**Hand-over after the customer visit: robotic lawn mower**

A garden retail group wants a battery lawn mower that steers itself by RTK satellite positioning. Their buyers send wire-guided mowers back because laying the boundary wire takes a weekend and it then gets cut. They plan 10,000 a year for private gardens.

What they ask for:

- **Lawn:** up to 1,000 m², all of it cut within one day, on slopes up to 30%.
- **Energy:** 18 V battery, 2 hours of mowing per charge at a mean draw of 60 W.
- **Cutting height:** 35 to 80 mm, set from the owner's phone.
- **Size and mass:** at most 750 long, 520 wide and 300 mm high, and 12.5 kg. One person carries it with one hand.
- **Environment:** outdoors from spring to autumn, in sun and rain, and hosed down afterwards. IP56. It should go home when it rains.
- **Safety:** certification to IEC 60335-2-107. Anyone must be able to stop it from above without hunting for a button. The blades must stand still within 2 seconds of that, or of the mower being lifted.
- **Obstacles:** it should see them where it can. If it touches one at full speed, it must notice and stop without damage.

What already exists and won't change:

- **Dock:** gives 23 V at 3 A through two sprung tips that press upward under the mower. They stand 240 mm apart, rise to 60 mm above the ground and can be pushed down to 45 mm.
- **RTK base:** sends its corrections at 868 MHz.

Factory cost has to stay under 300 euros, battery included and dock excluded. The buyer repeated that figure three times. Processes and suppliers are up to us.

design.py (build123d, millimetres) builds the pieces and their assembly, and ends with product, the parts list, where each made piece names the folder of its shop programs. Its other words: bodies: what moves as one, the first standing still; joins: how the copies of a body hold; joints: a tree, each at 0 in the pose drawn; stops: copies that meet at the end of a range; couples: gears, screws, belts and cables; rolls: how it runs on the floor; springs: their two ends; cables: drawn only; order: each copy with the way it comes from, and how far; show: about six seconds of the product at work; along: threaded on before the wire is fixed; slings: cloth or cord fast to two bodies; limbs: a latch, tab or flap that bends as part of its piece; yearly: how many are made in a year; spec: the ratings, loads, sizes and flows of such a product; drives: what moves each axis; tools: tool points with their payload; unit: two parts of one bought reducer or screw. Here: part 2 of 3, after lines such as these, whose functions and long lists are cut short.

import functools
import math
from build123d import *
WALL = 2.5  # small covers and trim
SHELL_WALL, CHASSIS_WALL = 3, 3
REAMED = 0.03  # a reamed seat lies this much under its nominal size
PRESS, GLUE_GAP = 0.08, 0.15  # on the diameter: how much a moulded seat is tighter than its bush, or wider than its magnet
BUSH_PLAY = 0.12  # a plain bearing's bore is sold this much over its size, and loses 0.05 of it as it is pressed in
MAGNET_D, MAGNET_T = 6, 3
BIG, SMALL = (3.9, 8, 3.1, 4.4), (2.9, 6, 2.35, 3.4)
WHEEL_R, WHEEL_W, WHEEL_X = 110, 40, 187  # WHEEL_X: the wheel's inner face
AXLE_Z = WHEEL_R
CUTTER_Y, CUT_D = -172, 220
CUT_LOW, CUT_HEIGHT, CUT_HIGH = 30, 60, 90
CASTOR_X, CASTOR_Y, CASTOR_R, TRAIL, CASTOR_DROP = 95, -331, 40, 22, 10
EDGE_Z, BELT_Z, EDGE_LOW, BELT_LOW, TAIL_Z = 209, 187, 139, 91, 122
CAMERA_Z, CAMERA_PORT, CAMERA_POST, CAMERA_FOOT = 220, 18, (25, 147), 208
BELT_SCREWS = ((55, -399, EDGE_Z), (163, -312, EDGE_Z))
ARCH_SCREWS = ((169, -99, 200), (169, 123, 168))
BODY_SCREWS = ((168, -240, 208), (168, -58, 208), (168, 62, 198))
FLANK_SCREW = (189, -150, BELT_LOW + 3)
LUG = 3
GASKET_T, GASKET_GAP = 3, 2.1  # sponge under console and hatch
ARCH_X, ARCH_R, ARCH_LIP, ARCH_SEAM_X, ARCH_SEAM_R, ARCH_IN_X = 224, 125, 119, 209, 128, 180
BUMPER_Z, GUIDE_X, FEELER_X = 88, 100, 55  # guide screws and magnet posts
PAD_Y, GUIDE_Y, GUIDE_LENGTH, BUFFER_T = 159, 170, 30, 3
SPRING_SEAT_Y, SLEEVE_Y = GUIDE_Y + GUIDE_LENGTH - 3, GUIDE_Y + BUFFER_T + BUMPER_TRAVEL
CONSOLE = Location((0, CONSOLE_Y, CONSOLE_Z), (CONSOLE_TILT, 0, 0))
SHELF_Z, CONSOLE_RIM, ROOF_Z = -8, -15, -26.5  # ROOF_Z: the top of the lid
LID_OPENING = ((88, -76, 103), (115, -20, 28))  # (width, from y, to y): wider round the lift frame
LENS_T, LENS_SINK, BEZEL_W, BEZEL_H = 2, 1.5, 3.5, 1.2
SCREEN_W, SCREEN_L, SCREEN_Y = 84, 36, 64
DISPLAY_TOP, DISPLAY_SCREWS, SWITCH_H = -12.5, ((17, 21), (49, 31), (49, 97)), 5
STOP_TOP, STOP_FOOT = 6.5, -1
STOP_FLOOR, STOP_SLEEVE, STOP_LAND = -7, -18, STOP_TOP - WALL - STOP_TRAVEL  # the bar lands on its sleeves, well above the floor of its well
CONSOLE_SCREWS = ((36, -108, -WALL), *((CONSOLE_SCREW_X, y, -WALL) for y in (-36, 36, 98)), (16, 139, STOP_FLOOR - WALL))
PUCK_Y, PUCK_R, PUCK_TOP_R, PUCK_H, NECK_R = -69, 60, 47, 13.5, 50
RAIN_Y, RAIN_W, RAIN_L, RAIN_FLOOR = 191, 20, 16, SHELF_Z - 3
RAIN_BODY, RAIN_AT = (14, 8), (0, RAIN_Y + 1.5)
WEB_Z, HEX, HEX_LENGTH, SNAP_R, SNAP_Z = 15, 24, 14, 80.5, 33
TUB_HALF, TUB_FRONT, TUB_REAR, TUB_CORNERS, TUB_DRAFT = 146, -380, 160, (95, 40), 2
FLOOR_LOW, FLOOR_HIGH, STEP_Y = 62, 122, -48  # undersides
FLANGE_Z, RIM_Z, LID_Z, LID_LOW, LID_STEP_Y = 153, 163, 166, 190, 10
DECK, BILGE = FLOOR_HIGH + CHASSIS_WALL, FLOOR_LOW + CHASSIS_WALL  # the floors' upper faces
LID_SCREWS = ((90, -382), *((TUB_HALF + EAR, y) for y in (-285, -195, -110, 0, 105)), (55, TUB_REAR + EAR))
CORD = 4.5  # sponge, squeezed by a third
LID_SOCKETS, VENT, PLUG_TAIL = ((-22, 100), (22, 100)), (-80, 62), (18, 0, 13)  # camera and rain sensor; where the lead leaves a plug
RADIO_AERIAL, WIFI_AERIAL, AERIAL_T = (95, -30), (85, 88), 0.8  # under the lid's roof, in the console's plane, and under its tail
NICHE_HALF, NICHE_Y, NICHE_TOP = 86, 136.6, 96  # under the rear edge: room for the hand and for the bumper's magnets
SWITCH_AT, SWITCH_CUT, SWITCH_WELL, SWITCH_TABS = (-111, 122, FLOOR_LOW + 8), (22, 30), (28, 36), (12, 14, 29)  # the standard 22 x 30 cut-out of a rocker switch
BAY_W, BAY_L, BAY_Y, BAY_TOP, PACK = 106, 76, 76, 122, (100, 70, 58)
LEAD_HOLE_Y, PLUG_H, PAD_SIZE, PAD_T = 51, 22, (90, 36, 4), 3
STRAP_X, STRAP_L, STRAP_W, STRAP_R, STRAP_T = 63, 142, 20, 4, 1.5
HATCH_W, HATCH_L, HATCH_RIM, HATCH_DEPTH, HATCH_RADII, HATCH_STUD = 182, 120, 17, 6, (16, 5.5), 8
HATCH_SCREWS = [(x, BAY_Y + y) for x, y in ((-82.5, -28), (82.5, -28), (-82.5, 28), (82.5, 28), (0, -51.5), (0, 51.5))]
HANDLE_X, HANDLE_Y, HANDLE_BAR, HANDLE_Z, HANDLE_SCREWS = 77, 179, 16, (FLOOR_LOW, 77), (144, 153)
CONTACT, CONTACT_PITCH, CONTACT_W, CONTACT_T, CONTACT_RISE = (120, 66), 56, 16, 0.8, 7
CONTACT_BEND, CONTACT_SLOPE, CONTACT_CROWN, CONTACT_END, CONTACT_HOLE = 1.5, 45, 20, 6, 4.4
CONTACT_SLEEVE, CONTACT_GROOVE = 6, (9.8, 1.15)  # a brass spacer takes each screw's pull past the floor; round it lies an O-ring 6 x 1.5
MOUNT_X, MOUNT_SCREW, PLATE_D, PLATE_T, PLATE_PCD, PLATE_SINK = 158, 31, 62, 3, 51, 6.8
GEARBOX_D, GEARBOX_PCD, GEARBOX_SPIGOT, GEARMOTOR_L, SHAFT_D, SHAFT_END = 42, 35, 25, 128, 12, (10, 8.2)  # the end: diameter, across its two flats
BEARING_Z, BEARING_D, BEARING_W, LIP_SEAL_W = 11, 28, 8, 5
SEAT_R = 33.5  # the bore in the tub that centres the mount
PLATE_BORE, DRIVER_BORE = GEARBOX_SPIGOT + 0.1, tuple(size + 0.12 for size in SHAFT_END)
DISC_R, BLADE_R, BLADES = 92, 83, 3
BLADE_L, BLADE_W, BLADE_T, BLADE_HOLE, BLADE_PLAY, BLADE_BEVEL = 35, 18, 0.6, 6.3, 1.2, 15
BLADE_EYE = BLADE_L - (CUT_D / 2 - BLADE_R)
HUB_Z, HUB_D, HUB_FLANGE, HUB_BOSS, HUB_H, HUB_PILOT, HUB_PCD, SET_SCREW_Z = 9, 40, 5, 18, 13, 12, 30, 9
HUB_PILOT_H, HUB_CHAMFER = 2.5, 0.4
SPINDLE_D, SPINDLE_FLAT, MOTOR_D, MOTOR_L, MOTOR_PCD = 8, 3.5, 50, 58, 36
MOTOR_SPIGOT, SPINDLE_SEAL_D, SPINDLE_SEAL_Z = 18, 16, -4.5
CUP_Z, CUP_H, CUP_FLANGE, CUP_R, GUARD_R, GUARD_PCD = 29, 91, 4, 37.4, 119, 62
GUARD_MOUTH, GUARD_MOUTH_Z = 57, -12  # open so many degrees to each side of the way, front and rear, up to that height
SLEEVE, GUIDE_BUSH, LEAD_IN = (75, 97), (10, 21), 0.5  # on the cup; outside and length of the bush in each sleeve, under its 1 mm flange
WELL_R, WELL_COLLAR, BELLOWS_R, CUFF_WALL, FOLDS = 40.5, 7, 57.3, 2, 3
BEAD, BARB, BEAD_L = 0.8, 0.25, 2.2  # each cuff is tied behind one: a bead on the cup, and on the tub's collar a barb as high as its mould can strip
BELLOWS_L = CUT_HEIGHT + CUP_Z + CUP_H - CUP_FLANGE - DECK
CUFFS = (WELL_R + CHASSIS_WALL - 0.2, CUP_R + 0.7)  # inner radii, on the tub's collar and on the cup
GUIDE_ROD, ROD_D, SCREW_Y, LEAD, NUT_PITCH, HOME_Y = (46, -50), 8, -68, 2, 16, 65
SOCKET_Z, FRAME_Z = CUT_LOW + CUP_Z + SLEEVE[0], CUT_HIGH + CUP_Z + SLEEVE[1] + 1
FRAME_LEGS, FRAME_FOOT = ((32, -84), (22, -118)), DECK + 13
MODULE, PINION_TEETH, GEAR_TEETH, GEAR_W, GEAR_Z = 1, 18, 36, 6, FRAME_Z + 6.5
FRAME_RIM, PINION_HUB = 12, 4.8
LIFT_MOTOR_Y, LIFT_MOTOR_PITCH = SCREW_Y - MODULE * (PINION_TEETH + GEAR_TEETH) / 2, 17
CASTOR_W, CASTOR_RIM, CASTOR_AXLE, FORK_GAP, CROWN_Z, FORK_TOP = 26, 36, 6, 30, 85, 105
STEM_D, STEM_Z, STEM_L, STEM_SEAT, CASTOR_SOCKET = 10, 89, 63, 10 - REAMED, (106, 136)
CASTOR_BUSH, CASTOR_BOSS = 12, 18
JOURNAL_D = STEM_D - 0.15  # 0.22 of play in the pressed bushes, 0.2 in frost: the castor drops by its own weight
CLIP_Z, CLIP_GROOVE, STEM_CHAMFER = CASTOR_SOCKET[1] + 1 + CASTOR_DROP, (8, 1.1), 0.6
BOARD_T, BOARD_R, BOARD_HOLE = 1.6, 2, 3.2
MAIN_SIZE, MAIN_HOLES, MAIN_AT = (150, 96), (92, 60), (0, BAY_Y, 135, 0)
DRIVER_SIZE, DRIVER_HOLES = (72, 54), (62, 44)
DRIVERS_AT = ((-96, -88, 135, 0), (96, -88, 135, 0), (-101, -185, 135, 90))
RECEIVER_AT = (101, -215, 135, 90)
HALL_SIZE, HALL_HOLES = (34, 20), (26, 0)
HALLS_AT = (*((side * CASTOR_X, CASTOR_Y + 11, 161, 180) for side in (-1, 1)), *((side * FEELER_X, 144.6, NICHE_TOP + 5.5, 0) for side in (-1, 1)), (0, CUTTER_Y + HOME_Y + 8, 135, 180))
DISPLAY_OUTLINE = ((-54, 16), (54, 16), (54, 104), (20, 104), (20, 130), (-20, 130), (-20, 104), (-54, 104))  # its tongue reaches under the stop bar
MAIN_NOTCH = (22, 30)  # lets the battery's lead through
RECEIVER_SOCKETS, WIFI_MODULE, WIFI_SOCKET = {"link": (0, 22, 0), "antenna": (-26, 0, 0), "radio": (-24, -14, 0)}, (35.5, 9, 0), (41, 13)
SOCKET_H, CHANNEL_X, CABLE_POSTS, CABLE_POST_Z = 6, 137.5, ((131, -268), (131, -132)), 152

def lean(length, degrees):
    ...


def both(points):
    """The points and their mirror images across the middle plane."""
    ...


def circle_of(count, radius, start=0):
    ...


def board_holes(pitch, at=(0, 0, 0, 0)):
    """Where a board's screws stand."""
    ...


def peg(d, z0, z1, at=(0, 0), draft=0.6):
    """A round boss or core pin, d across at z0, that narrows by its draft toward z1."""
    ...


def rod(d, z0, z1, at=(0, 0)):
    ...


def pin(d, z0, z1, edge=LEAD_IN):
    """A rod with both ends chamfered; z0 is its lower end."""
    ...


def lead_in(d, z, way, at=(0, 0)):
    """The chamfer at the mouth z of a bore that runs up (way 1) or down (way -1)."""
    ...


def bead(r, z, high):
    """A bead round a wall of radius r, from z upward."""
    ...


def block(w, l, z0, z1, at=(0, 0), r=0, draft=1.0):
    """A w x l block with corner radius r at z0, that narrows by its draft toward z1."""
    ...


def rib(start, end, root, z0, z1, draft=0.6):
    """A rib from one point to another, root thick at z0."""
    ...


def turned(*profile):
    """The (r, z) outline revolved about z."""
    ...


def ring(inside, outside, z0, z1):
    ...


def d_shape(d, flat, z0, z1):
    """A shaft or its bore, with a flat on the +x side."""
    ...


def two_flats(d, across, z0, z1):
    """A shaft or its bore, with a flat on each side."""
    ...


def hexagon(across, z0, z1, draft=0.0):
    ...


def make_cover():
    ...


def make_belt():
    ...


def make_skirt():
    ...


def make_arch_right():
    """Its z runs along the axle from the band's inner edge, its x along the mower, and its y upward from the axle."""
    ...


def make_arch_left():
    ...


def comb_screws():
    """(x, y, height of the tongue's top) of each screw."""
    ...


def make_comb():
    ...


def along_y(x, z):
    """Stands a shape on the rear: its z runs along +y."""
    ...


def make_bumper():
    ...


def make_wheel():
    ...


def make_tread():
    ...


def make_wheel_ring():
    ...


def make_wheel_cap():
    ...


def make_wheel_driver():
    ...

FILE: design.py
def make_motor_mount():
    shoulder, size, seat = BEARING_Z + BEARING_W, 2 * MOUNT_SCREW + 14, (BEARING_D - PRESS) / 2
    end, corners = shoulder + WALL + LIP_SEAL_W + 0.5, board_holes((2 * MOUNT_SCREW,) * 2)
    with BuildPart() as mount:
        add([block(size, size, 0, CHASSIS_WALL, r=7), peg(BEARING_D + 7, 0, end, draft=1)])
        add(turned((PLATE_D / 2 + 0.15, 0), (PLATE_D / 2 + 0.25, -PLATE_T), (SEAT_R - 0.7, -PLATE_T), (SEAT_R - 0.2, -PLATE_T + 0.6), (SEAT_R - 0.15, 0)))  # pilot
        add([peg(SMALL[1] + 0.4, 1, 11, p) for p in circle_of(4, PLATE_PCD / 2)])
        add([rib(a, b, 2, 1, 14) for a, b in zip(circle_of(4, BEARING_D / 2 + 1, 45), circle_of(4, 34, 45))])
        add(turned((0, 0), (BEARING_D / 2 + 0.6, 0), (BEARING_D / 2 + 0.4, BEARING_Z - 1), (seat, BEARING_Z), (seat, shoulder), (11.5, shoulder), (11.4, shoulder + WALL),
                   (seat, shoulder + WALL), (seat, end - 0.5), (BEARING_D / 2 + 0.4, end), (0, end)), mode=Mode.SUBTRACT)
        add([peg(SMALL[2] + 0.1, 0, 8.5, p, 0.5) for p in circle_of(4, PLATE_PCD / 2)] + [peg(BIG[3], CHASSIS_WALL, 0, p) for p in corners], mode=Mode.SUBTRACT)
    return mount.part


def make_motor_plate():
    with BuildPart() as plate:
        Cylinder(PLATE_D / 2, PLATE_T, align=(Align.CENTER, Align.CENTER, Align.MAX))
        Hole(PLATE_BORE / 2)
        with PolarLocations(PLATE_PCD / 2, 4):
            Hole(SMALL[3] / 2)
        with PolarLocations(GEARBOX_PCD / 2, 4, 45):
            CounterSinkHole(SMALL[3] / 2, PLATE_SINK / 2, counter_sink_angle=90)
    return plate.part


# ---------------------------------------------------------------- chassis

def tub_plan(grow, z0, z1, draft):
    """The tub's outline, grown outward at z0."""
    with BuildPart() as shape:
        with BuildSketch(Plane.XY.offset(z0)) as view:
            with Locations((0, (TUB_FRONT + TUB_REAR) / 2)):
                Rectangle(2 * (TUB_HALF + grow), TUB_REAR - TUB_FRONT + 2 * grow)
            fillet(view.vertices().group_by(Axis.Y)[-1], TUB_CORNERS[1] + grow)
            fillet(view.vertices().group_by(Axis.Y)[0], TUB_CORNERS[0] + grow)
        extrude(amount=abs(z1 - z0), dir=(0, 0, z1 - z0), taper=draft)
    return shape.part


@functools.cache
def tub_body(inset):
    """The tub as if it were solid, below its flange: deep between the wheels, shallow over the cutter."""
    with BuildPart() as body:
        add(tub_plan(-inset, FLANGE_Z, FLOOR_LOW + inset, TUB_DRAFT))
        add(block(400, 500, FLOOR_HIGH + inset, 0, (0, STEP_Y + inset - 250), draft=-TUB_DRAFT), mode=Mode.SUBTRACT)
        fillet(body.edges().filter_by(lambda edge: edge.bounding_box().max.Z < FLOOR_LOW + inset + 0.1), 6 - inset)
        add(block(2 * (NICHE_HALF + inset), 100, FLOOR_LOW, NICHE_TOP + inset, (0, NICHE_Y - inset + 50), 2 + inset), mode=Mode.SUBTRACT)
    return body.part


def across(side):
    """Stands a shape on the drive axle: its z runs outward from the middle plane, its y upward."""
    return Location(Plane((0, 0, AXLE_Z), x_dir=(0, side, 0), z_dir=(side, 0, 0)))


def motor_bore(side):
    return across(side) * peg(GEARBOX_D + 5, MOUNT_X, TUB_HALF - 10, draft=1)


def ears(spots, d, z0, z1):
    """A round tab at each spot, tied back to the tub's outline."""
    nearest = lambda x, y: (max(min(x, TUB_HALF - TUB_CORNERS[0]), TUB_CORNERS[0] - TUB_HALF), max(min(y, TUB_REAR - TUB_CORNERS[1]), TUB_FRONT + TUB_CORNERS[0]))
    return [shape for p in spots for shape in (peg(d, z0, z1, p, 1), rib(p, nearest(*p[:2]), d - 0.4, z0, z1, 1))]


def on_cutter(spots):
    return [(x, y + CUTTER_Y) for x, y in spots]


def board_posts():
    """(x, y, top, floor) of each post that carries a board."""
    boards = [(MAIN_HOLES, MAIN_AT)] + [(DRIVER_HOLES, at) for at in (*DRIVERS_AT, RECEIVER_AT)] + [(HALL_HOLES, at) for at in HALLS_AT]
    return [(*p, DECK if p[2] > DECK else NICHE_TOP + CHASSIS_WALL) for pitch, at in boards for p in board_holes(pitch, at)]


def contact_screws():
    return both([(CONTACT[0], CONTACT[1] + end * CONTACT_PITCH / 2) for end in (-1, 1)])


def handle_screws():
    return both([(HANDLE_X, y) for y in HANDLE_SCREWS])


def make_tub():
    wall, flange_top = CHASSIS_WALL, FLANGE_Z + CHASSIS_WALL
    castors, rods, legs = both([(CASTOR_X, CASTOR_Y)]), on_cutter(both([GUIDE_ROD])), on_cutter(both(FRAME_LEGS))
    screw, well = (0, CUTTER_Y + SCREW_Y), (0, CUTTER_Y)
    from_below = HATCH_SCREWS + both([(STRAP_X, BAY_Y)])
    comb, switch_z = [(x, y, z + 0.04) for x, y, z in comb_screws()], SWITCH_AT[2]
    with BuildPart() as tub:
        add([tub_body(0), tub_plan(6, FLANGE_Z, flange_top, 1), tub_plan(0, flange_top, RIM_Z, 1), *ears(both(LID_SCREWS), 12, FLANGE_Z, flange_top)])
        for side in (-1, 1):  # seats of the motor mounts, pads and bosses of the bumper
            corners = board_holes((2 * MOUNT_SCREW,) * 2)
            add([across(side) * shape for shape in (peg(2 * SEAT_R + 8, MOUNT_X, TUB_HALF - 5, draft=-0.6), *(peg(BIG[1], MOUNT_X, TUB_HALF - 5, p, -0.6) for p in corners))])
            add([along_y(side * GUIDE_X, BUMPER_Z) * peg(d, end, PAD_Y - 4, draft=-1) for d, end in ((21, PAD_Y), (12.5, GUIDE_Y))])
        add([tub_body(wall), tub_plan(-wall, FLANGE_Z, LID_Z, -1)], mode=Mode.SUBTRACT)
        add(block(BAY_W + 2 * wall + 2, BAY_L + 2 * wall + 2, FLOOR_LOW + 1, BAY_TOP + wall, (0, BAY_Y), 8))
        add(block(*(size + 2 * wall for size in SWITCH_WELL), FLOOR_LOW + 1, switch_z + wall, SWITCH_AT, 3 + wall))
        add([peg(2 * (WELL_R + wall) + 0.1, DECK - 1, DECK + WELL_COLLAR, well), Pos(*well) * bead(WELL_R + wall - 0.02, DECK + WELL_COLLAR - BEAD_L, BARB)])
        add([peg(BIG[1], LID_Z, FLANGE_Z + 1, p, -1) for p in both(LID_SCREWS)])
        add([peg(CASTOR_BOSS, z, DECK - 1.5, p, -1) for p in castors for z in CASTOR_SOCKET])
        add([peg(13, SOCKET_Z, DECK - 1, p, -1) for p in rods] + [peg(12, SOCKET_Z - 1, DECK - 1, screw, -1)])
        add([peg(BIG[1], FRAME_FOOT, DECK - 1, p, -0.6) for p in legs] + [peg(BIG[1], p[2], FLOOR_HIGH + 1, p, -0.6) for p in comb])
        add([peg(BIG[1], FLOOR_LOW + 17.5, FLOOR_LOW + 1, p, -0.6) for p in from_below])
        add([peg(SMALL[1], top, floor - 1, (x, y), -0.6) for x, y, top, floor in board_posts()])
        add([peg(SMALL[1], top - 12, NICHE_TOP + 1, (x, y), -0.6) for x, y, top, floor in board_posts() if floor < DECK])
        add([peg(BIG[1], HANDLE_Z[1], NICHE_TOP + 1, p, -0.6) for p in handle_screws()])
        for a, b in [(p, (math.copysign(NICHE_HALF + 1, p[0]), p[1])) for p in handle_screws()] + [((x, NICHE_Y - 1), (x, HANDLE_SCREWS[1])) for x in (-HANDLE_X, HANDLE_X)]:
            add(rib(a, b, 2.4, NICHE_TOP + 1, HANDLE_Z[1] + 1))
        for a, b in [((x, y - 8), (x, y - 26)) for x, y in castors] + [((x - math.copysign(8, x), y), (0, y)) for x, y in castors] + [((x, -300), (x, STEP_Y - 8)) for x in (-62, 62)]:
            add(rib(a, b, 2, DECK - 1, DECK + 6))
        add([rib(a, b, 2.4, FLOOR_HIGH + 1, CASTOR_SOCKET[0] + 1) for a, b in [((x, y - 34), (x, y + 68)) for x, y in castors] + [((-130, CASTOR_Y), (130, CASTOR_Y))]])  # carry a knock on a castor
        add([rib(p, (p[0], CASTOR_Y + 36), 2.4, FLOOR_HIGH + 1, CASTOR_SOCKET[0] + 2) for p in comb])  # carry a knock on the comb
        add([rib((x, TUB_REAR), (x, TUB_REAR - 19), 2.4, BILGE - 1, BUMPER_Z + 20) & tub_body(wall / 2) for x in (-GUIDE_X, GUIDE_X)])
        add(block(BAY_W + 2, BAY_L + 2, FLOOR_LOW, BAY_TOP, (0, BAY_Y), 5), mode=Mode.SUBTRACT)
        add([block(*SWITCH_WELL, FLOOR_LOW, switch_z, SWITCH_AT, 3), block(*SWITCH_CUT, switch_z + wall, switch_z, SWITCH_AT, 0.5, -0.5)], mode=Mode.SUBTRACT)
        add([rib((x * (PACK[0] / 2 + 0.05), y), (x * (BAY_W / 2 + 2), y), 2.4, BAY_TOP + 1, BAY_TOP - 30) for x in (-1, 1) for y in (BAY_Y - 20, BAY_Y + 20)])  # locate the battery
        add([rib((x, BAY_Y + y * (PACK[1] / 2 + 0.05)), (x, BAY_Y + y * (BAY_L / 2 + 2)), 2.4, BAY_TOP + 1, BAY_TOP - 30) for x in (-30, 30) for y in (-1, 1)])
        add([peg(4.4, CABLE_POST_Z, DECK - 1, p, -0.6) for p in both(CABLE_POSTS)])
        add([peg(20, BAY_TOP + wall, BAY_TOP, (0, LEAD_HOLE_Y)), peg(2 * WELL_R + 0.4, FLOOR_HIGH, DECK + WELL_COLLAR, well, 1)], mode=Mode.SUBTRACT)
        add([rod(CASTOR_BUSH - REAMED, *CASTOR_SOCKET, p) for p in castors] + [rod(ROD_D - PRESS, DECK, SOCKET_Z, p) for p in rods] + [rod(7 - PRESS, DECK, SOCKET_Z, screw)], mode=Mode.SUBTRACT)
        add([lead_in(ROD_D, SOCKET_Z, -1, p) for p in rods] + [lead_in(7, SOCKET_Z - 1, -1, screw)], mode=Mode.SUBTRACT)
        pilots = [(p, LID_Z, FLANGE_Z) for p in both(LID_SCREWS)] + [(p, FRAME_FOOT, DECK - 1) for p in legs] + [(p, p[2], FLOOR_HIGH) for p in comb]
        pilots += [(p, FLOOR_LOW, FLOOR_LOW + 15.6) for p in from_below] + [(p, HANDLE_Z[1], NICHE_TOP) for p in handle_screws()]
        add([peg(BIG[2] + 0.15, mouth, end, p, 0.5) for p, mouth, end in pilots], mode=Mode.SUBTRACT)
        add([peg(SMALL[2] + 0.1, top, top - 10, (x, y), 0.5) for x, y, top, _ in board_posts()], mode=Mode.SUBTRACT)
        add([peg(3.6, floor - wall, top - 12, (x, y), 0.5) for x, y, top, floor in board_posts() if top - floor > 12], mode=Mode.SUBTRACT)  # tall posts are cored from outside, and stay shut
        add([shape for p in contact_screws() for shape in (peg(CONTACT_SLEEVE + 0.2, FLOOR_LOW, BILGE, p), peg(CONTACT_GROOVE[0], FLOOR_LOW, FLOOR_LOW + CONTACT_GROOVE[1], p))], mode=Mode.SUBTRACT)
        for side in (-1, 1):
            seat = turned((0, TUB_HALF - 1), (SEAT_R - 0.15, TUB_HALF - 1), (SEAT_R, MOUNT_X - 1.5), (SEAT_R + 2.6, MOUNT_X - 1.5), (SEAT_R + 2.7, MOUNT_X), (0, MOUNT_X))
            add([motor_bore(side), *(across(side) * shape for shape in (seat, *(peg(BIG[2] + 0.15, MOUNT_X, MOUNT_X - 13.6, p, 0.5) for p in corners)))], mode=Mode.SUBTRACT)
            add(along_y(side * GUIDE_X, BUMPER_Z) * rod(7, GUIDE_Y, GUIDE_Y - 13), mode=Mode.SUBTRACT)
    return tub.part


def lid_body(inset):
    """The lid's hood as if it were solid: its roof lies in the console's plane, and steps down under the tail."""
    with BuildPart() as body:
        add(tub_plan(-4 - inset + lean(inset * 3, 3), LID_Z - inset * 3, 235, 3))
        add(CONSOLE * block(400, 900, ROOF_Z - inset, 60, draft=0), mode=Mode.SUBTRACT)
        add(block(400, 300, LID_LOW - inset, 260, (0, LID_STEP_Y - inset + 150), draft=-8), mode=Mode.SUBTRACT)
    return body.part


def lid_holes():
    """The opening under the console and the holes of its screws, cut upright through the sloping roof."""
    y = lambda local: (CONSOLE * Pos(0, local, ROOF_Z)).position.Y
    opening = [block(w, y(b) - y(a), 240, 205, (0, (y(a) + y(b)) / 2), 8) for w, a, b in LID_OPENING]
    return opening + [peg(BIG[3] + 0.7, 240, 205, (x, y(local))) for x, local, _ in both(CONSOLE_SCREWS)]


def make_lid():
    wall = CHASSIS_WALL
    top, towers, groove_foot = LID_Z + wall, both(BODY_SCREWS), RIM_Z - 4
    with BuildPart() as lid:
        add([lid_body(0), tub_plan(3.6, LID_Z, top, 1), tub_plan(3.6, LID_Z, groove_foot, 1), *ears(both(LID_SCREWS), 12, LID_Z, top), *ears(towers, 22, LID_Z, top)])
        add([peg(16, z, LID_Z + 1, (x, y), -1.5) for x, y, z in towers])
        add([rib((x, y + dy), (math.copysign(TUB_HALF - 12, x), y + dy), 2.6, LID_Z + 1, (z if y < LID_STEP_Y else LID_LOW) - 4) for x, y, z in towers for dy in (-4.5, 4.5)])
        add([peg(SMALL[1], CAMERA_FOOT, LID_LOW - 1, p, -0.6) for p in both([CAMERA_POST])] + [rib(*both([CAMERA_POST]), 2.2, LID_LOW - 1, CAMERA_FOOT - 3)])
        add([peg(SMALL[2] + 0.15, CAMERA_FOOT, LID_LOW + 1, p, 0.5) for p in both([CAMERA_POST])], mode=Mode.SUBTRACT)
        add([lid_body(wall), tub_plan(0.8, groove_foot, LID_Z, 1) - tub_plan(-3.65, LID_Z, groove_foot, 1)], mode=Mode.SUBTRACT)
        add([shape for x, y, z in towers for shape in (peg(11, z - wall, LID_Z, (x, y), -1.5), peg(BIG[3], z, z - wall, (x, y)))], mode=Mode.SUBTRACT)
        add([peg(BIG[3], top, LID_Z, p) for p in both(LID_SCREWS)] + [peg(12.3, LID_LOW, LID_LOW - wall, p) for p in (*LID_SOCKETS, VENT)] + lid_holes(), mode=Mode.SUBTRACT)
    return lid.part


def make_hatch():
    """Its z = 0 is the tub's underside."""
    face, spots = -GASKET_GAP, [(x, y - BAY_Y) for x, y in HATCH_SCREWS]
    w, l = HATCH_W - 2 * HATCH_RIM, HATCH_L - 2 * HATCH_RIM
    with BuildPart() as hatch:
        add([block(HATCH_W, HATCH_L, face, face - WALL, r=HATCH_RADII[0]), block(w + 2 * WALL, l + 2 * WALL, face, -HATCH_DEPTH - WALL, r=HATCH_RADII[1] + WALL, draft=3)])
        add([peg(HATCH_STUD - 0.6, face, 0, p) for p in spots])  # limit the gasket's squeeze
        add([block(w, l, face, -HATCH_DEPTH, r=HATCH_RADII[1], draft=3), *(peg(BIG[3], face - WALL, 0, p) for p in spots)], mode=Mode.SUBTRACT)
        add([rib((-w / 2 - 1, y), (w / 2 + 1, y), 1.6, -HATCH_DEPTH - 1, -2) for y in (-26, 26)])
    return hatch.part


def make_hatch_gasket():
    with BuildPart() as gasket:
        with BuildSketch():
            RectangleRounded(HATCH_W, HATCH_L, HATCH_RADII[0])
            RectangleRounded(HATCH_W - 2 * HATCH_RIM, HATCH_L - 2 * HATCH_RIM, HATCH_RADII[1], mode=Mode.SUBTRACT)
            with Locations([(x, y - BAY_Y) for x, y in HATCH_SCREWS]):
                Circle(HATCH_STUD / 2, mode=Mode.SUBTRACT)
        extrude(amount=GASKET_T)
    return gasket.part


def make_battery_pad():
    with BuildPart() as cushion:
        with BuildSketch():
            RectangleRounded(*PAD_SIZE)
        extrude(amount=PAD_T)
    return cushion.part


def make_strap():
    with BuildPart() as strap:
        with BuildSketch():
            RectangleRounded(STRAP_L, STRAP_W, STRAP_R)
            with GridLocations(2 * STRAP_X, 0, 2, 1):
                Circle(BIG[3] / 2, mode=Mode.SUBTRACT)
        extrude(amount=STRAP_T)
    return strap.part


def make_contact():
    """A shoe that stands proud of its two screws; z = 0 is the face that lies on the tub."""
    end, crown = CONTACT_PITCH / 2 + CONTACT_END, CONTACT_CROWN / 2
    foot = crown + CONTACT_RISE / math.tan(math.radians(CONTACT_SLOPE))
    with BuildPart() as contact:
        with BuildSketch(Plane.XZ):
            with BuildLine():
                FilletPolyline([(x, z + CONTACT_T / 2) for x, z in ((-end, 0), (-foot, 0), (-crown, CONTACT_RISE), (crown, CONTACT_RISE), (foot, 0), (end, 0))], radius=CONTACT_BEND + CONTACT_T / 2)
            trace(line_width=CONTACT_T)
        extrude(amount=CONTACT_W / 2, both=True)
        with GridLocations(CONTACT_PITCH, 0, 2, 1):
            Hole(CONTACT_HOLE / 2)
    return contact.part


def make_handle():
    """A bow in front of the tub's niche. It is a channel that opens upward, so that the fingers meet closed, rounded faces."""
    (low, high), wall = HANDLE_Z, CHASSIS_WALL
    start, end = NICHE_Y + 1, HANDLE_SCREWS[1] + 4.7

    def bow(inset, front):
        with BuildPart() as bar:
            with BuildSketch(Plane.XY.offset(high)):
                for grow, mode in ((HANDLE_BAR / 2 - inset, Mode.ADD), (inset - HANDLE_BAR / 2, Mode.SUBTRACT)):
                    with Locations((0, HANDLE_Y - 50)):
                        RectangleRounded(2 * (HANDLE_X + grow), 2 * (50 + grow), 16 + grow, mode=mode)
            extrude(amount=high - low - inset, dir=(0, 0, -1), taper=1.5)
            fillet(bar.edges().group_by(Axis.Z)[0], 4 - inset)
            add(block(300, 200, high, low - 1, (0, front + 100), draft=1.5), mode=Mode.INTERSECT)
        return bar.part
    with BuildPart() as handle:
        add(bow(0, start))
        add(bow(wall, end + wall), mode=Mode.SUBTRACT)
        add([rib((x, HANDLE_Y - 6), (x, HANDLE_Y + 6), 2, low + 2, high - 1) for x in (-20, 20)])
        add([peg(3, low + wall, low, (x, HANDLE_Y), 1) for x in (-45, 0, 45)], mode=Mode.SUBTRACT)  # drains
        add([block(9.4, end - HANDLE_SCREWS[0] + 4.5, low, high - LUG, (x, (end + HANDLE_SCREWS[0] - 4.5) / 2), 4) for x in (-HANDLE_X, HANDLE_X)], mode=Mode.SUBTRACT)
        add([peg(BIG[3], high, high - LUG, p) for p in handle_screws()], mode=Mode.SUBTRACT)
    return handle.part


# ---------------------------------------------------------------- cutter and lift

def arm(spots, r, z0, z1, draft=1):
    """A plate that wraps the spots."""
    with BuildPart() as plate:
        with BuildSketch(Plane.XY.offset(z0)):
            Polygon(*spots, align=None)
            offset(amount=r)
        extrude(amount=z1 - z0, taper=draft)
    return plate.part


def make_cup():
    """Carries the blade motor; z = 0 is the underside of its floor."""
    under, rods, nut_screws = CUP_H - CUP_FLANGE, both([GUIDE_ROD]), both([(NUT_PITCH / 2, SCREW_Y)])
    guard_screws, seal, pilot = circle_of(3, GUARD_PCD / 2, 90), SPINDLE_SEAL_D / 2, MOTOR_SPIGOT / 2 + 0.05
    with BuildPart() as cup:
        add(turned((0, -6), (11.4, -6), (11.5, 0), (CUP_R - 1.5, 0), (CUP_R, 1.5), (CUP_R + lean(under, 0.6), under), (0, under)))
        add([peg(92, under, CUP_H, draft=1), bead(CUFFS[1] + 0.1, under - WELL_COLLAR, BEAD)])
        add([arm([rods[0], (-8, SCREW_Y), (8, SCREW_Y), rods[1], (30, 0), (-30, 0)], 8.5, under, CUP_H), block(14, 40, under, CUP_H, (0, HOME_Y - 14), 6)])
        add([peg(14.4, end, under, p, -0.6) for p in rods for end in SLEEVE] + [peg(SMALL[1], CUP_H - 9, under, p, -0.6) for p in nut_screws] + [peg(10, under - MAGNET_T, under, (0, HOME_Y), -1)])
        add(peg(2 * (CUP_R - WALL), CHASSIS_WALL, CUP_H, draft=-0.6), mode=Mode.SUBTRACT)
        add([peg(9, 16, 1, p, -0.6) for p in guard_screws])
        add(turned((0, -6), (6.1, -6), (6, SPINDLE_SEAL_Z), (seal, SPINDLE_SEAL_Z), (seal, 0.4), (seal + 0.3, 0.9), (pilot, 0.9), (pilot, CHASSIS_WALL - 0.8), (pilot + 0.8, CHASSIS_WALL), (0, CHASSIS_WALL)),
            mode=Mode.SUBTRACT)  # one core forms the seats of the lip seal and of the motor's spigot
        add([peg(MAGNET_D + GLUE_GAP, under - MAGNET_T, under, (0, HOME_Y)), peg(10.6, CUP_H, CUP_H - 10, (0, SCREW_Y))], mode=Mode.SUBTRACT)
        add([shape for p in rods for shape in (rod(GUIDE_BUSH[0] - REAMED, *SLEEVE, p), lead_in(GUIDE_BUSH[0], SLEEVE[1], -1, p))], mode=Mode.SUBTRACT)
        add([peg(SMALL[2] + 0.1, CUP_H, CUP_H - 9, p, 0.5) for p in nut_screws], mode=Mode.SUBTRACT)
        add([peg(BIG[2] + 0.15, 0, 14.2, p, 0.5) for p in guard_screws] + [peg(4.4, CHASSIS_WALL, 0, p) for p in circle_of(4, MOTOR_PCD / 2, 45)], mode=Mode.SUBTRACT)
    return cup.part


def bellows_line(wall=0.0):
    """The inner face of the bellows from the tub to the cup, or with wall its outer face: (r, z). Each cuff has a groove for its bead."""
    step, flank = (BELLOWS_L - 2 * WELL_COLLAR) / (2 * FOLDS), (wall + BEAD) * bool(wall)
    cuff = lambda high: ((wall, 0), (wall, WELL_COLLAR - BEAD_L), (wall + high, WELL_COLLAR - BEAD_L + high), (wall + high, WELL_COLLAR - high), (flank, WELL_COLLAR))
    folds = [((BELLOWS_R - CUFF_WALL - BEAD if k % 2 else WELL_R) + flank, WELL_COLLAR + k * step) for k in range(1, 2 * FOLDS)]
    return [*((CUFFS[0] + r, z) for r, z in cuff(BEAD if wall else BARB)), *folds, *((CUFFS[1] + r, BELLOWS_L - z) for r, z in cuff(BEAD)[::-1])]


def make_bellows():
    with BuildPart() as bellows:
        add(turned(*bellows_line(CUFF_WALL), *bellows_line()[::-1]))
    return bellows.part


def guard_mouths():
    """Where the guard's skirt is left off, so that the grass stands upright as it meets the blades."""
    arc = lambda r: [(r * math.sin(a), r * math.cos(a)) for a in (math.radians(GUARD_MOUTH * k / 2) for k in range(-2, 3))]
    with BuildPart() as mouth:
        with BuildSketch(Plane.XY.offset(-CUP_Z - 3)):
            Polygon(*arc(GUARD_R - 20), *arc(GUARD_R + 12)[::-1], align=None)
        extrude(amount=CUP_Z + 3 + GUARD_MOUTH_Z, taper=3)
    return [Rot(Z=turn) * mouth.part for turn in (0, 180)]


def make_guard():
    """Its z = 0 lies against the cup."""
    depth = CUP_Z + 2
    with BuildPart() as guard:
        add(turned((24, 0), (60, 0), (GUARD_R - 10, -9), (GUARD_R - 3, -15), (GUARD_R, -depth), (GUARD_R - WALL, -depth), (GUARD_R - 5.3, -16.2), (GUARD_R - 11, -11.3), (59.8, -WALL), (24.1, -WALL)))
        add([*guard_mouths(), *(peg(BIG[3], 0, -WALL, p) for p in circle_of(3, GUARD_PCD / 2, 90))], mode=Mode.SUBTRACT)
    return guard.part

def make_disc():
    """Its z = 0 is the underside of the blades."""
    under, pivots = HUB_Z - CHASSIS_WALL, circle_of(BLADES, BLADE_R)
    with BuildPart() as disc:
        add(turned((HUB_PILOT / 2 + 0.05, under), (30, under), (70, 3), (DISC_R, 3), (DISC_R, 5.2), (DISC_R - 0.2, 9), (DISC_R - 2.2, 9), (DISC_R - 2.4, 6), (70, 6), (30, HUB_Z), (HUB_PILOT / 2 + 0.1, HUB_Z)))
        add([peg(10, end, 3, p, -1) for p in pivots for end in (BLADE_PLAY, 12)])
        add([rib(a, b, 2, under + 0.5, 11) for a, b in zip(circle_of(BLADES, 34), circle_of(BLADES, BLADE_R - 4))] + [rib(a, b, 2, 5, 7) for a, b in zip(circle_of(BLADES, 58), circle_of(BLADES, BLADE_R - 4))])
        add([rod(5, BLADE_PLAY, BLADE_PLAY + 9, p) for p in pivots] + [peg(4.4, HUB_Z, under, p) for p in circle_of(3, HUB_PCD / 2, 60)], mode=Mode.SUBTRACT)
    return disc.part


def make_disc_hub():
    c, bore, pilot, boss = HUB_CHAMFER, SPINDLE_D / 2, HUB_PILOT / 2, HUB_BOSS / 2
    with BuildPart() as hub:
        add(turned((bore, -HUB_PILOT_H), (pilot - c, -HUB_PILOT_H), (pilot, c - HUB_PILOT_H), (pilot, 0), (HUB_D / 2, 0), (HUB_D / 2, HUB_FLANGE), (boss, HUB_FLANGE),
                   (boss, HUB_H - c), (boss - c, HUB_H), (bore + c, HUB_H), (bore, HUB_H - c)))
        with PolarLocations(HUB_PCD / 2, 3, 60):
            Hole(2)
        add(Pos(0, 0, SET_SCREW_Z) * Rot(Y=90) * rod(4, 0, HUB_BOSS), mode=Mode.SUBTRACT)
    return hub.part


def make_blade():
    """Swings about its origin; both long edges are ground."""
    rise = BLADE_T / math.tan(math.radians(BLADE_BEVEL))
    with BuildPart() as blade:
        with BuildSketch(Plane.YZ.offset(-BLADE_EYE)):
            Polygon((-BLADE_W / 2, 0), (BLADE_W / 2, 0), (BLADE_W / 2 - rise, BLADE_T), (rise - BLADE_W / 2, BLADE_T), align=None)
        extrude(amount=BLADE_L)
        Hole(BLADE_HOLE / 2)
    return blade.part


def make_lift_frame():
    """Its origin lies on the cutter's axis, under its plate."""
    wall, rods, legs, foot = CHASSIS_WALL, both([GUIDE_ROD]), both(FRAME_LEGS), FRAME_FOOT - FRAME_Z
    with BuildPart() as frame:
        corners = [rods[0], legs[0], legs[2], legs[3], legs[1], rods[1]]
        add(arm(corners, 8.2, 0, FRAME_RIM))
        add(arm(corners, 5, wall, FRAME_RIM, -1), mode=Mode.SUBTRACT)
        add([peg(13, 0, FRAME_RIM, p, 1) for p in rods] + [peg(16, 0, foot, p, 0.8) for p in legs] + [peg(12, 0, wall + 2, (0, SCREW_Y), 1)])
        add([rib(a, b, 2, 1, -14) for a, b in ((legs[0], legs[2]), (legs[2], legs[3]), (legs[3], legs[1]))])
        add([shape for p in legs for shape in (peg(11.6, FRAME_RIM, foot + wall, p, 0.8), peg(BIG[3], foot + wall, foot, p))], mode=Mode.SUBTRACT)
        add([peg(ROD_D + 0.25, 0, 8.5, p, 0.5) for p in rods] + [rod(7 - PRESS, 0, wall + 2, (0, SCREW_Y)), peg(7.2, 0, wall, (0, LIFT_MOTOR_Y))], mode=Mode.SUBTRACT)
        add([lead_in(ROD_D + 0.25, 0, 1, p) for p in rods] + [lead_in(7, wall + 2, -1, (0, SCREW_Y))], mode=Mode.SUBTRACT)
        add([peg(3.4, wall, 0, p) for p in both([(LIFT_MOTOR_PITCH / 2, LIFT_MOTOR_Y)])], mode=Mode.SUBTRACT)
    return frame.part


def spur(teeth):
    """An involute wheel with 20 degree teeth, one of them on +x."""
    pitch, pressure = MODULE * teeth / 2, math.radians(20)
    base, root, tip = pitch * math.cos(pressure), pitch - 1.25 * MODULE, pitch + MODULE
    unroll = lambda r: math.tan(a := math.acos(min(base / r, 1))) - a
    half = lambda r: (math.pi / 2 - 0.08) / teeth + unroll(pitch) - unroll(r)
    radii = [root] * (root < base) + [max(base, root) + (tip - max(base, root)) * k / 4 for k in range(5)]
    flanks = [(r, -half(r)) for r in radii] + [(r, half(r)) for r in radii[::-1]]
    with BuildPart() as wheel:
        with BuildSketch():
            Polygon(*[(r * math.cos(a + k * math.tau / teeth), r * math.sin(a + k * math.tau / teeth)) for k in range(teeth) for r, a in flanks], align=None)
        extrude(amount=GEAR_W)
    return wheel.part


def make_lift_gear():
    with BuildPart() as gear:
        add(spur(GEAR_TEETH))
        add([turned((5, GEAR_W), (5.2, WALL), (14.3, WALL), (14.5, GEAR_W)), d_shape(5.06, 2.03, 0, GEAR_W)], mode=Mode.SUBTRACT)
    return gear.part


def make_lift_pinion():
    with BuildPart() as pinion:
        add(spur(PINION_TEETH))
        add([turned((0, GEAR_W), (0, PINION_HUB), (4, PINION_HUB), (4.1, WALL), (5.9, WALL), (6, GEAR_W)), d_shape(4 - PRESS, 1.5 - PRESS / 2, 0, GEAR_W)], mode=Mode.SUBTRACT)
    return pinion.part


# ---------------------------------------------------------------- castors

def make_fork():
    """Its origin lies on the lawn, under the stem."""
    half = FORK_GAP / 2
    with BuildPart() as fork:
        add([block(FORK_GAP + 9, 56, CROWN_Z, STEM_Z, (0, 15), 3), peg(17, FORK_TOP, CROWN_Z + 1, draft=-1)])
        add([rib((0, 6), (x, 36), 2.5, STEM_Z - 1, STEM_Z + 5) for x in (-13, 13)])
        for side in (-1, 1):
            add(Solid.make_loft([Wire.make_polygon([(side * x, y, z) for x, y in ((inner, y0), (outer, y0), (outer, y1), (inner, y1))])
                                 for z, inner, outer, y0, y1 in ((CROWN_Z, half - 0.5, half + 4, -10, 40), (CASTOR_R - 5, half + 0.05, half + 3.45, TRAIL - 9, TRAIL + 9), (CASTOR_R - 9, half + 0.1, half + 3.4, TRAIL - 5, TRAIL + 5))], ruled=True))
        add([rod(STEM_SEAT, STEM_Z, FORK_TOP), fork_pin()], mode=Mode.SUBTRACT)
    return fork.part


def fork_pin():
    return Pos(0, TRAIL, CASTOR_R) * Rot(Y=90) * rod(CASTOR_AXLE + 0.1, -FORK_GAP / 2 - 6, 80)


def make_stem():
    r, journal, c, seat, groove, (root, width) = STEM_D / 2, JOURNAL_D / 2, STEM_CHAMFER, FORK_TOP - STEM_Z, CLIP_Z - STEM_Z, CLIP_GROOVE
    with BuildPart() as stem:
        add(turned((0, 0), (r - c, 0), (r, c), (r, seat - c), (journal, seat), (journal, groove), (root / 2, groove), (root / 2, groove + width), (journal, groove + width),
                   (journal, STEM_L - c), (journal - c, STEM_L), (0.85, STEM_L), (0, STEM_L - 1.5)))
    return stem.part


def castor_rim():
    edge = CASTOR_W / 2 - 1.5
    return [(CASTOR_RIM - 2.6, -edge), (CASTOR_RIM - 0.3, -edge), (CASTOR_RIM, 0), (CASTOR_RIM - 0.3, edge), (CASTOR_RIM - 2.6, edge), (CASTOR_RIM - 2.9, 0)]


def make_castor_wheel():
    hub = FORK_GAP / 2 - 0.7
    with BuildPart() as wheel:
        add([turned(*castor_rim()), rod(2 * CASTOR_RIM - 3, -1.5, 1.5), *(peg(12.6, 0, end, draft=1) for end in (-hub, hub))])
        add([rib(a, b, 2, 0, end) for a, b in zip(circle_of(6, 5), circle_of(6, CASTOR_RIM - 1.5)) for end in (-9, 9)])
        add([peg(CASTOR_AXLE + 0.25, 0, end, draft=-0.5) for end in (-hub, hub)], mode=Mode.SUBTRACT)
    return wheel.part


def make_castor_tyre():
    edge = CASTOR_W / 2
    with BuildPart() as tyre:
        with BuildSketch(Plane.XZ):
            with BuildLine():
                ThreePointArc((CASTOR_R - 2.4, -edge), (CASTOR_R, 0), (CASTOR_R - 2.4, edge))
                Polyline((CASTOR_R - 2.4, edge), (CASTOR_RIM - 2.6, edge), *castor_rim()[4::-1], (CASTOR_RIM - 2.6, -edge), (CASTOR_R - 2.4, -edge))
            make_face()
        revolve(axis=Axis.Z)
    return tyre.part


# ---------------------------------------------------------------- boards

def bare_board(size, holes):
    with BuildPart() as board:
        add(block(*size, 0, BOARD_T, r=BOARD_R, draft=0))
        with Locations(board_holes(holes)):
            Hole(BOARD_HOLE / 2)
    return board.part


def make_main_board():
    with BuildPart() as board:
        with BuildSketch() as view:
            Rectangle(*MAIN_SIZE)
            with Locations((0, -MAIN_SIZE[1] / 2)):
                Rectangle(MAIN_NOTCH[0], 2 * MAIN_NOTCH[1], mode=Mode.SUBTRACT)
            fillet(view.vertices(), BOARD_R)
        extrude(amount=BOARD_T)
        with Locations(board_holes(MAIN_HOLES)):
            Hole(BOARD_HOLE / 2)
    return board.part


def make_driver_board():
    return bare_board(DRIVER_SIZE, DRIVER_HOLES)


def make_hall_board():
    return bare_board(HALL_SIZE, HALL_HOLES)


def make_display_board():
    with BuildPart() as board:
        with BuildSketch() as view:
            Polygon(*DISPLAY_OUTLINE, align=None)
            fillet(view.vertices(), BOARD_R)
        extrude(amount=BOARD_T)
        with Locations(both(DISPLAY_SCREWS)):
            Hole(BOARD_HOLE / 2)
    return board.part


# ---------------------------------------------------------------- springs and bought parts

def joined(*shapes, less=()):
    with BuildPart() as unit:
        add(list(shapes))
        if less:
            add(list(less), mode=Mode.SUBTRACT)
    return unit.part


STOP_SPRING = {"wire": 0.9, "outer": 15, "active_coils": 3, "free_length": 16, "fitted_length": STOP_TOP - WALL - STOP_FLOOR}
# 3 N/mm each: over the stroke the two take 1.06 J of the 1.37 J that the mower has at 0.5 m/s, and the braking wheels the rest
BUMPER_SPRING = {"wire": 1.8, "outer": 19, "active_coils": 6, "free_length": 41, "fitted_length": SPRING_SEAT_Y - PAD_Y}


def coil(spring):
    return ring(spring["outer"] - 2 * spring["wire"], spring["outer"], 0, spring["fitted_length"])


def make_stop_spring():
    return coil(STOP_SPRING)


def make_bumper_spring():
    return coil(BUMPER_SPRING)


def pan_screw(d, length, head, height, tip):
    body = turned((0, -length), (tip / 2, -length), (d / 2, (d - tip) - length), (d / 2, 0), (head / 2, 0), (head / 2, 0.55 * height), (0.32 * head, height), (0, height))
    return joined(body, less=[block(w, l, height, 0.45 * height, draft=0) for w, l in ((0.5 * head, 0.12 * head), (0.12 * head, 0.5 * head))])


@functools.cache
def tapping(size, length):
    return pan_screw(size[0], length, 1.9 * size[0], 0.83 * size[0], 0.2 * size[0])


@functools.cache
def iso7045(d, length):
    return pan_screw(d, length, *{3: (5.6, 2.4), 4: (8, 3.1)}[d], 0.85 * d)


def iso10642_m3(length):
    return joined(turned((0, -length), (1.5, -length), (1.5, -1.86), (3.36, 0), (0, 0)), less=[hexagon(2, 0, -1.2)])


def nut(d, across_flats, height):
    return joined(hexagon(across_flats, 0, height), less=[rod(d, 0, height)])


def locknut(d, across_flats, metal, height):
    return joined(nut(d, across_flats, metal), ring(d, 0.94 * across_flats, metal, height))


def e_clip(groove, outside, thickness):
    return joined(ring(groove, outside, 0, thickness), less=[block(outside, 0.84 * groove, 0, thickness, (outside / 2, 0), draft=0)])


def o_ring(bore, cord):
    return Solid.make_torus((bore + cord) / 2, cord / 2)


def flanged_bush(shaft, outside, length, flange):
    """Its flange lies on z = 0."""
    bore, r, c = (shaft + BUSH_PLAY) / 2, outside / 2, 0.3
    return turned((bore + c, -length), (r - c, -length), (r, 2 * c - length), (r, 0), (flange / 2, 0), (flange / 2, 1), (bore + c, 1), (bore, 1 - c), (bore, c - length))


def end_cap(boss, depth):
    """A rubber cap, stretched over a boss; its mouth lies on z = 0."""
    return joined(rod(boss + 2, 0, depth + 1.2), less=[rod(boss - 0.3, 0, depth)])


def lip_seal(shaft, outside, width):
    """Its lip and its rubber jacket are drawn into what they press on."""
    lip, jacket = shaft / 2 - 0.15, outside / 2 + 0.1
    return turned((lip, 0.5), (lip + 2, 0), (jacket, 0), (jacket, width), (lip + 2, width), (lip, 1.5))


def shoulder_screw(d, length, thread, thread_length, head, height, key):
    """Its shoulder seats on z = 0."""
    return joined(rod(thread, 0, -thread_length), rod(d, 0, length), rod(head, length, length + height), less=[hexagon(key, length + height, length + 0.4 * height)])


GEARBOX_X = MOUNT_X - PLATE_T
DRIVER_X = WHEEL_X + WEB_Z - HEX_LENGTH
SHAFT_THREAD = (DRIVER_X + HEX_LENGTH + 1 - GEARBOX_X, 64)


def gearmotor():
    return joined(rod(GEARBOX_D, 0, -50), rod(GEARBOX_D - 2, -50, -54), rod(GEARBOX_D, -54, 10 - GEARMOTOR_L), rod(GEARBOX_D - 3, 10 - GEARMOTOR_L, -GEARMOTOR_L), rod(GEARBOX_SPIGOT, 0, 2),
                  less=[rod(SHAFT_D + 0.1, -20, 2), *(rod(3, 0, -8, p) for p in circle_of(4, GEARBOX_PCD / 2, 45))])


def gearmotor_shaft():
    """12 h6: it slides into the bearing and is held with retaining compound, so that no pressing force goes through the gearbox."""
    return joined(pin(SHAFT_D - 0.01, -19.9, DRIVER_X - GEARBOX_X, 0.3), two_flats(*SHAFT_END, DRIVER_X - GEARBOX_X, SHAFT_THREAD[0]), rod(8, *SHAFT_THREAD))


SPINDLE_END = HUB_Z - HUB_PILOT_H - CUP_Z - CHASSIS_WALL  # from the motor's face


def blade_motor():
    return joined(rod(MOTOR_D, 0, 10), rod(MOTOR_D - 2, 10, MOTOR_L - 8), rod(MOTOR_D, MOTOR_L - 8, MOTOR_L - 3), rod(26, MOTOR_L - 3, MOTOR_L), pin(MOTOR_SPIGOT, -2, 2, 0.3),
                  less=[rod(SPINDLE_D + 0.1, -2, 40), *(rod(4, 0, 5, p) for p in circle_of(4, MOTOR_PCD / 2, 45))])


def blade_motor_shaft():
    flat_end = SPINDLE_END + HUB_PILOT_H + HUB_H
    return joined(pin(SPINDLE_D - 0.02, SPINDLE_END, 39.9), less=[block(2, SPINDLE_D, SPINDLE_END, flat_end, (SPINDLE_FLAT + 1, 0), draft=0), rod(4, SPINDLE_END, SPINDLE_END + 10)])


def lift_motor():
    return joined(rod(25, 0, -21), rod(24.4, -21, -52), rod(22, -52, -62), rod(7, 0, 2.5), less=[rod(4.1, -8, 2.5), *(rod(3, 0, -5, p) for p in both([(LIFT_MOTOR_PITCH / 2, 0)]))])


def lift_motor_shaft():
    return joined(rod(4, -7.9, GEAR_Z - FRAME_Z), d_shape(4, 1.5, GEAR_Z - FRAME_Z, GEAR_Z - FRAME_Z + GEAR_W))


def lead_screw():
    """Its lower shoulder stands on z = 0."""
    top, seat = FRAME_Z - 0.3 - SOCKET_Z, GEAR_Z - SOCKET_Z
    groove = seat + GEAR_W + 0.1
    return joined(pin(5, -7, 1, 0.8), rod(8, 0, top), rod(5, top, seat), d_shape(5, 2, seat, groove), rod(4, groove, groove + 0.75), d_shape(5, 2, groove + 0.75, groove + 2) & pin(5, groove - 1, groove + 2))


def lead_nut():
    return joined(ring(8.1, 10.2, -11.5, 0), ring(8.1, 22, 0, 3.5), less=[rod(3.4, 0, 3.5, p) for p in circle_of(4, NUT_PITCH / 2)])


AXLE_HALF = FORK_GAP / 2 + 3.7


def castor_axle():
    return joined(rod(9, -AXLE_HALF - 2, -AXLE_HALF), rod(CASTOR_AXLE, -AXLE_HALF, AXLE_HALF), rod(5, AXLE_HALF, AXLE_HALF + 0.75), rod(CASTOR_AXLE, AXLE_HALF + 0.75, AXLE_HALF + 2.5))


def main_seal():
    line = tub_plan(-CHASSIS_WALL / 2, 0, 1, 0).faces().sort_by(Axis.Z)[0].outer_wire()
    return Solid.sweep(Face(Wire.make_circle(CORD / 2, Plane(line @ 0, z_dir=line % 0))), line)


def cable_tie(cuff):
    """Drawn tight: it squeezes the bellows' cuff by a fifth."""
    inside = 2 * (cuff + 0.8 * CUFF_WALL)
    return ring(inside, inside + 2.2, 0, 3.6)


def panel_socket():
    """It is put through the lid from inside, with its leads on; its flange bears on z = 0."""
    return joined(rod(12, 0, 9), hexagon(15, 0, -3), rod(10, -3, -8), less=[rod(8, 3, 9)])


def angled_plug():
    """Its lead leaves toward +x; its z = 0 is the socket's mouth."""
    return joined(rod(8, -5, 0), rod(10.5, 0, 7), rod(9, 7, 17.5), Pos(0, 0, PLUG_TAIL[2]) * Rot(Y=90) * peg(8, 0, PLUG_TAIL[0], draft=4))


def main_switch():
    """Its z = 0 is the face of the panel, behind which two sprung arms catch."""
    w, l = (size - 0.2 for size in SWITCH_CUT)
    with BuildPart() as arm:
        with BuildSketch(Plane.YZ):
            Polygon((l / 2 - 1, CHASSIS_WALL - 1), (l / 2, CHASSIS_WALL - 1), (l / 2, CHASSIS_WALL), (l / 2 + 0.7, CHASSIS_WALL), (l / 2, 9), (l / 2, 17), (l / 2 - 1, 17), align=None)
        extrude(amount=5, both=True)
    case = joined(block(w, l, -0.8, 20, r=0.6, draft=0), block(w + 4, l + 4, -0.8, -3.3, r=2, draft=0),
                  less=[block(w - 4, l - 6, -3.3, 8, draft=0), *(block(12, 4, 1, 16, (0, end * l / 2), draft=0) for end in (-1, 1))])
    return joined(case, arm.part, Rot(Z=180) * arm.part, *(block(6.3, 0.8, 20, SWITCH_TABS[2], p, draft=0) for p in board_holes(SWITCH_TABS[:2])))


def switch_rocker():
    """Turns about x through its origin."""
    w, l = SWITCH_CUT[0] - 4.3, SWITCH_CUT[1] - 8
    with BuildPart() as rocker:
        with BuildSketch(Plane.YZ):
            Polygon((-l / 2, -2), (0, -4), (l / 2 - 2, -6.5), (l / 2, -2), (l / 2, 2), (-l / 2, 2), align=None)
        extrude(amount=w / 2, both=True)
    return rocker.part


def switch_seal():
    w, l = (size - 0.2 for size in SWITCH_CUT)
    return joined(block(w + 4, l + 4, -0.8, 0.2, r=2, draft=0), less=[block(w, l, -0.8, 0.2, r=0.6, draft=0)])


def vent():
    return joined(rod(12, -8, 0), hexagon(17, 0, 3), rod(16, 3, 7), less=[rod(7, -8, 2)])


def receiver():
    return joined(bare_board(DRIVER_SIZE, DRIVER_HOLES), block(24, 24, BOARD_T, 5, (-8, 0), draft=0), block(16, 26, BOARD_T, 5, (16, 0), draft=0),
                  block(14, 5, BOARD_T, BOARD_T + SOCKET_H, RECEIVER_SOCKETS["link"], draft=0), *(rod(6, BOARD_T, BOARD_T + SOCKET_H, RECEIVER_SOCKETS[name]) for name in ("antenna", "radio")))


def display():
    frame = -LENS_SINK - WALL - 0.3 - DISPLAY_TOP
    return joined(block(SCREEN_W + 6, SCREEN_L + 6, 0, frame, draft=0), block(SCREEN_W - 1, SCREEN_L - 1, frame, frame + 2.5, draft=0))


def antenna():
    return joined(rod(56, 0, 1.6), block(38, 38, 1.6, 6, r=4, draft=0), block(25, 25, 6, 9.5, r=3, draft=0))


def aerial(w, l):
    """Stuck on by its face z = 0."""
    return block(w, l, 0, -AERIAL_T, r=2, draft=0)


def rain_sensor():
    w, l = RAIN_BODY
    return joined(block(w + 3, l + 3, 0, 0.8, r=3, draft=0), block(w - 0.3, l - 0.3, 0, -WALL, r=0.7, draft=0))


def rain_pin():
    return turned((0, 0), (1.6, 0), (1.6, 1.4), (1, 2.2), (0, 2.4))


def camera():
    """It stands on z = 0 between its two screws, and looks along +y."""
    lens = CAMERA_Z - CAMERA_FOOT
    return joined(block(38, 40, 0, 2 * lens, (0, 12), 3, 0), block(2 * CAMERA_POST[0] + 8, 9, 0, 2, r=4, draft=0), along_y(0, lens) * rod(15, 31, 39),
                  less=[rod(SMALL[3], 0, 2, p) for p in both([(CAMERA_POST[0], 0)])])


def battery():
    """The pack with its lead and XT60 plug."""
    lead, top = (0, LEAD_HOLE_Y - BAY_Y), PACK[2]
    return joined(block(*PACK[:2], 0, top, r=6, draft=0), block(10, 3, top, top + 6, lead, 1, 0), block(16, 8, top + 6, top + PLUG_H, lead, 1, 0))


def ring_terminal():
    return joined(rod(8.5, 0, 0.8), block(4, 12, 0, 0.8, (0, 8), draft=0), along_y(0, 2) * rod(4, 8, 16), less=[rod(4.3, 0, 0.8)])


# ---------------------------------------------------------------- places

def down(x, y, z):
    """A screw that is driven from above."""
    return Location((x, y, z))


def up(x, y, z):
    """A screw that is driven from below."""
    return Location((x, y, z), (180, 0, 0))


def on_board(at):
    return Location(at[:3], (0, 0, at[3]))


SIDES = (-1, 1)
WHEELS = [across(side) * Pos(0, 0, WHEEL_X) for side in SIDES]
MOUNTS = [across(side) * Pos(0, 0, MOUNT_X) for side in SIDES]
GEARBOXES = [across(side) * Pos(0, 0, GEARBOX_X) for side in SIDES]
CASTORS = [Location((side * CASTOR_X, CASTOR_Y, 0)) for side in SIDES]
CASTOR_AXLES = [castor * Pos(0, TRAIL, CASTOR_R) * Rot(Y=90) for castor in CASTORS]
GUIDES = [along_y(side * GUIDE_X, BUMPER_Z) for side in SIDES]
CUTTER = Location((0, CUTTER_Y, 0))
DISC = CUTTER * Pos(0, 0, CUT_HEIGHT)
CUP = DISC * Pos(0, 0, CUP_Z)
PIVOTS = [DISC * Rot(Z=360 * k / BLADES) * Pos(BLADE_R, 0) for k in range(BLADES)]
LIFT_SCREW, LIFT_MOTOR = CUTTER * Pos(0, SCREW_Y), CUTTER * Pos(0, LIFT_MOTOR_Y, FRAME_Z)
CONTACTS = [up(side * CONTACT[0], CONTACT[1], FLOOR_LOW) * Rot(Z=90) for side in SIDES]
DISPLAY_BOARD = CONSOLE * Pos(0, 0, DISPLAY_TOP - BOARD_T)
PUCK, RAIN = CONSOLE * Pos(0, PUCK_Y), CONSOLE * Pos(*RAIN_AT, RAIN_FLOOR)
SOCKETS = [Location((*p, LID_LOW - CHASSIS_WALL)) for p in LID_SOCKETS]
PLUGS = [socket * Pos(0, 0, 9) * Rot(Z=turn) for socket, turn in zip(SOCKETS, (0, -90))]
AERIALS = [CONSOLE * Pos(*RADIO_AERIAL, ROOF_Z - CHASSIS_WALL), Location((*WIFI_AERIAL, LID_LOW - CHASSIS_WALL))]
SWITCH = Location(SWITCH_AT)
BOARD_SCREWS = [(x, y, top + BOARD_T) for x, y, top, _ in board_posts()]

if __name__ == "__main__":
    big, small, magnet, gland_nut = tapping(BIG, 16), tapping(SMALL, 9.5), rod(MAGNET_D, 0, MAGNET_T), nut(12, 15, 4)
    wheel, tread, wheel_ring, wheel_cap, wheel_driver = make_wheel(), make_tread(), make_wheel_ring(), make_wheel_cap(), make_wheel_driver()
    mount, motor_plate, motor, motor_shaft, gearbox_screw = make_motor_mount(), make_motor_plate(), gearmotor(), gearmotor_shaft(), iso10642_m3(8)
    fork, stem, castor_wheel, castor_tyre, castor_bush = make_fork(), make_stem(), make_castor_wheel(), make_castor_tyre(), flanged_bush(STEM_D, CASTOR_BUSH + 0.05, 14, 16)
    blade, contact, driver_board, hall_board, screw_bush = make_blade(), make_contact(), make_driver_board(), make_hall_board(), flanged_bush(5, 7, 5, 11)
    assembly = Compound(children=[
        Location() * make_tub(),  # Tub-1
        Location() * make_lid(),  # Lid-1
        Location((0, 0, (RIM_Z + LID_Z) / 2)) * main_seal(),  # Main seal-1
        *[down(*p, LID_Z + CHASSIS_WALL) * big for p in both(LID_SCREWS)],  # Lid screw
        *[place * panel_socket() for place in SOCKETS],  # Panel socket
        *[place * angled_plug() for place in PLUGS],  # Plug
        Location((*VENT, LID_LOW)) * vent(),  # Vent-1
        *[place * gland_nut for place in (*(down(*p, LID_LOW) for p in LID_SOCKETS), up(*VENT, LID_LOW - CHASSIS_WALL))],  # Gland nut
        AERIALS[0] * aerial(14, 80),  # Radio antenna-1
        AERIALS[1] * aerial(40, 10),  # Wi-Fi antenna-1
        SWITCH * main_switch(),  # Main switch-1
        SWITCH * switch_rocker(),  # Switch rocker-1
        SWITCH * switch_seal(),  # Switch seal-1
        Location() * make_cover(),  # Cover-1
        Location() * make_belt(),  # Belt-1
        Location() * make_skirt(),  # Skirt-1
        across(-1) * Pos(0, 0, ARCH_IN_X) * make_arch_left(),  # Left arch-1
        across(1) * Pos(0, 0, ARCH_IN_X) * make_arch_right(),  # Right arch-1
        Location() * make_comb(),  # Comb-1
        *[up(x, y, BELT_Z - LUG) * tapping(BIG, 38) for x, y, _ in both(BELT_SCREWS)],  # Belt screw
        *[up(x, y, BELT_LOW - LUG) * tapping(BIG, 19) for x, y, _ in both([FLANK_SCREW])],  # Flank screw
        *[up(x, y, z - LUG) * big for x, y, z in both(ARCH_SCREWS)],  # Arch screw
        *[up(x, y, z - CHASSIS_WALL) * big for x, y, z in both(BODY_SCREWS)],  # Body screw
        *[up(x, y, z - LUG - 0.04) * big for x, y, z in comb_screws()],  # Comb screw
        Location((0, CAMERA_POST[1], CAMERA_FOOT)) * camera(),  # Camera-1
        *[down(*p, CAMERA_FOOT + 2) * small for p in both([CAMERA_POST])],  # Camera screw
        Location() * make_bumper(),  # Bumper-1
        *[guide * Pos(0, 0, GUIDE_Y) * ring(6, 7, -12, 0) for guide in GUIDES],  # Bumper insert
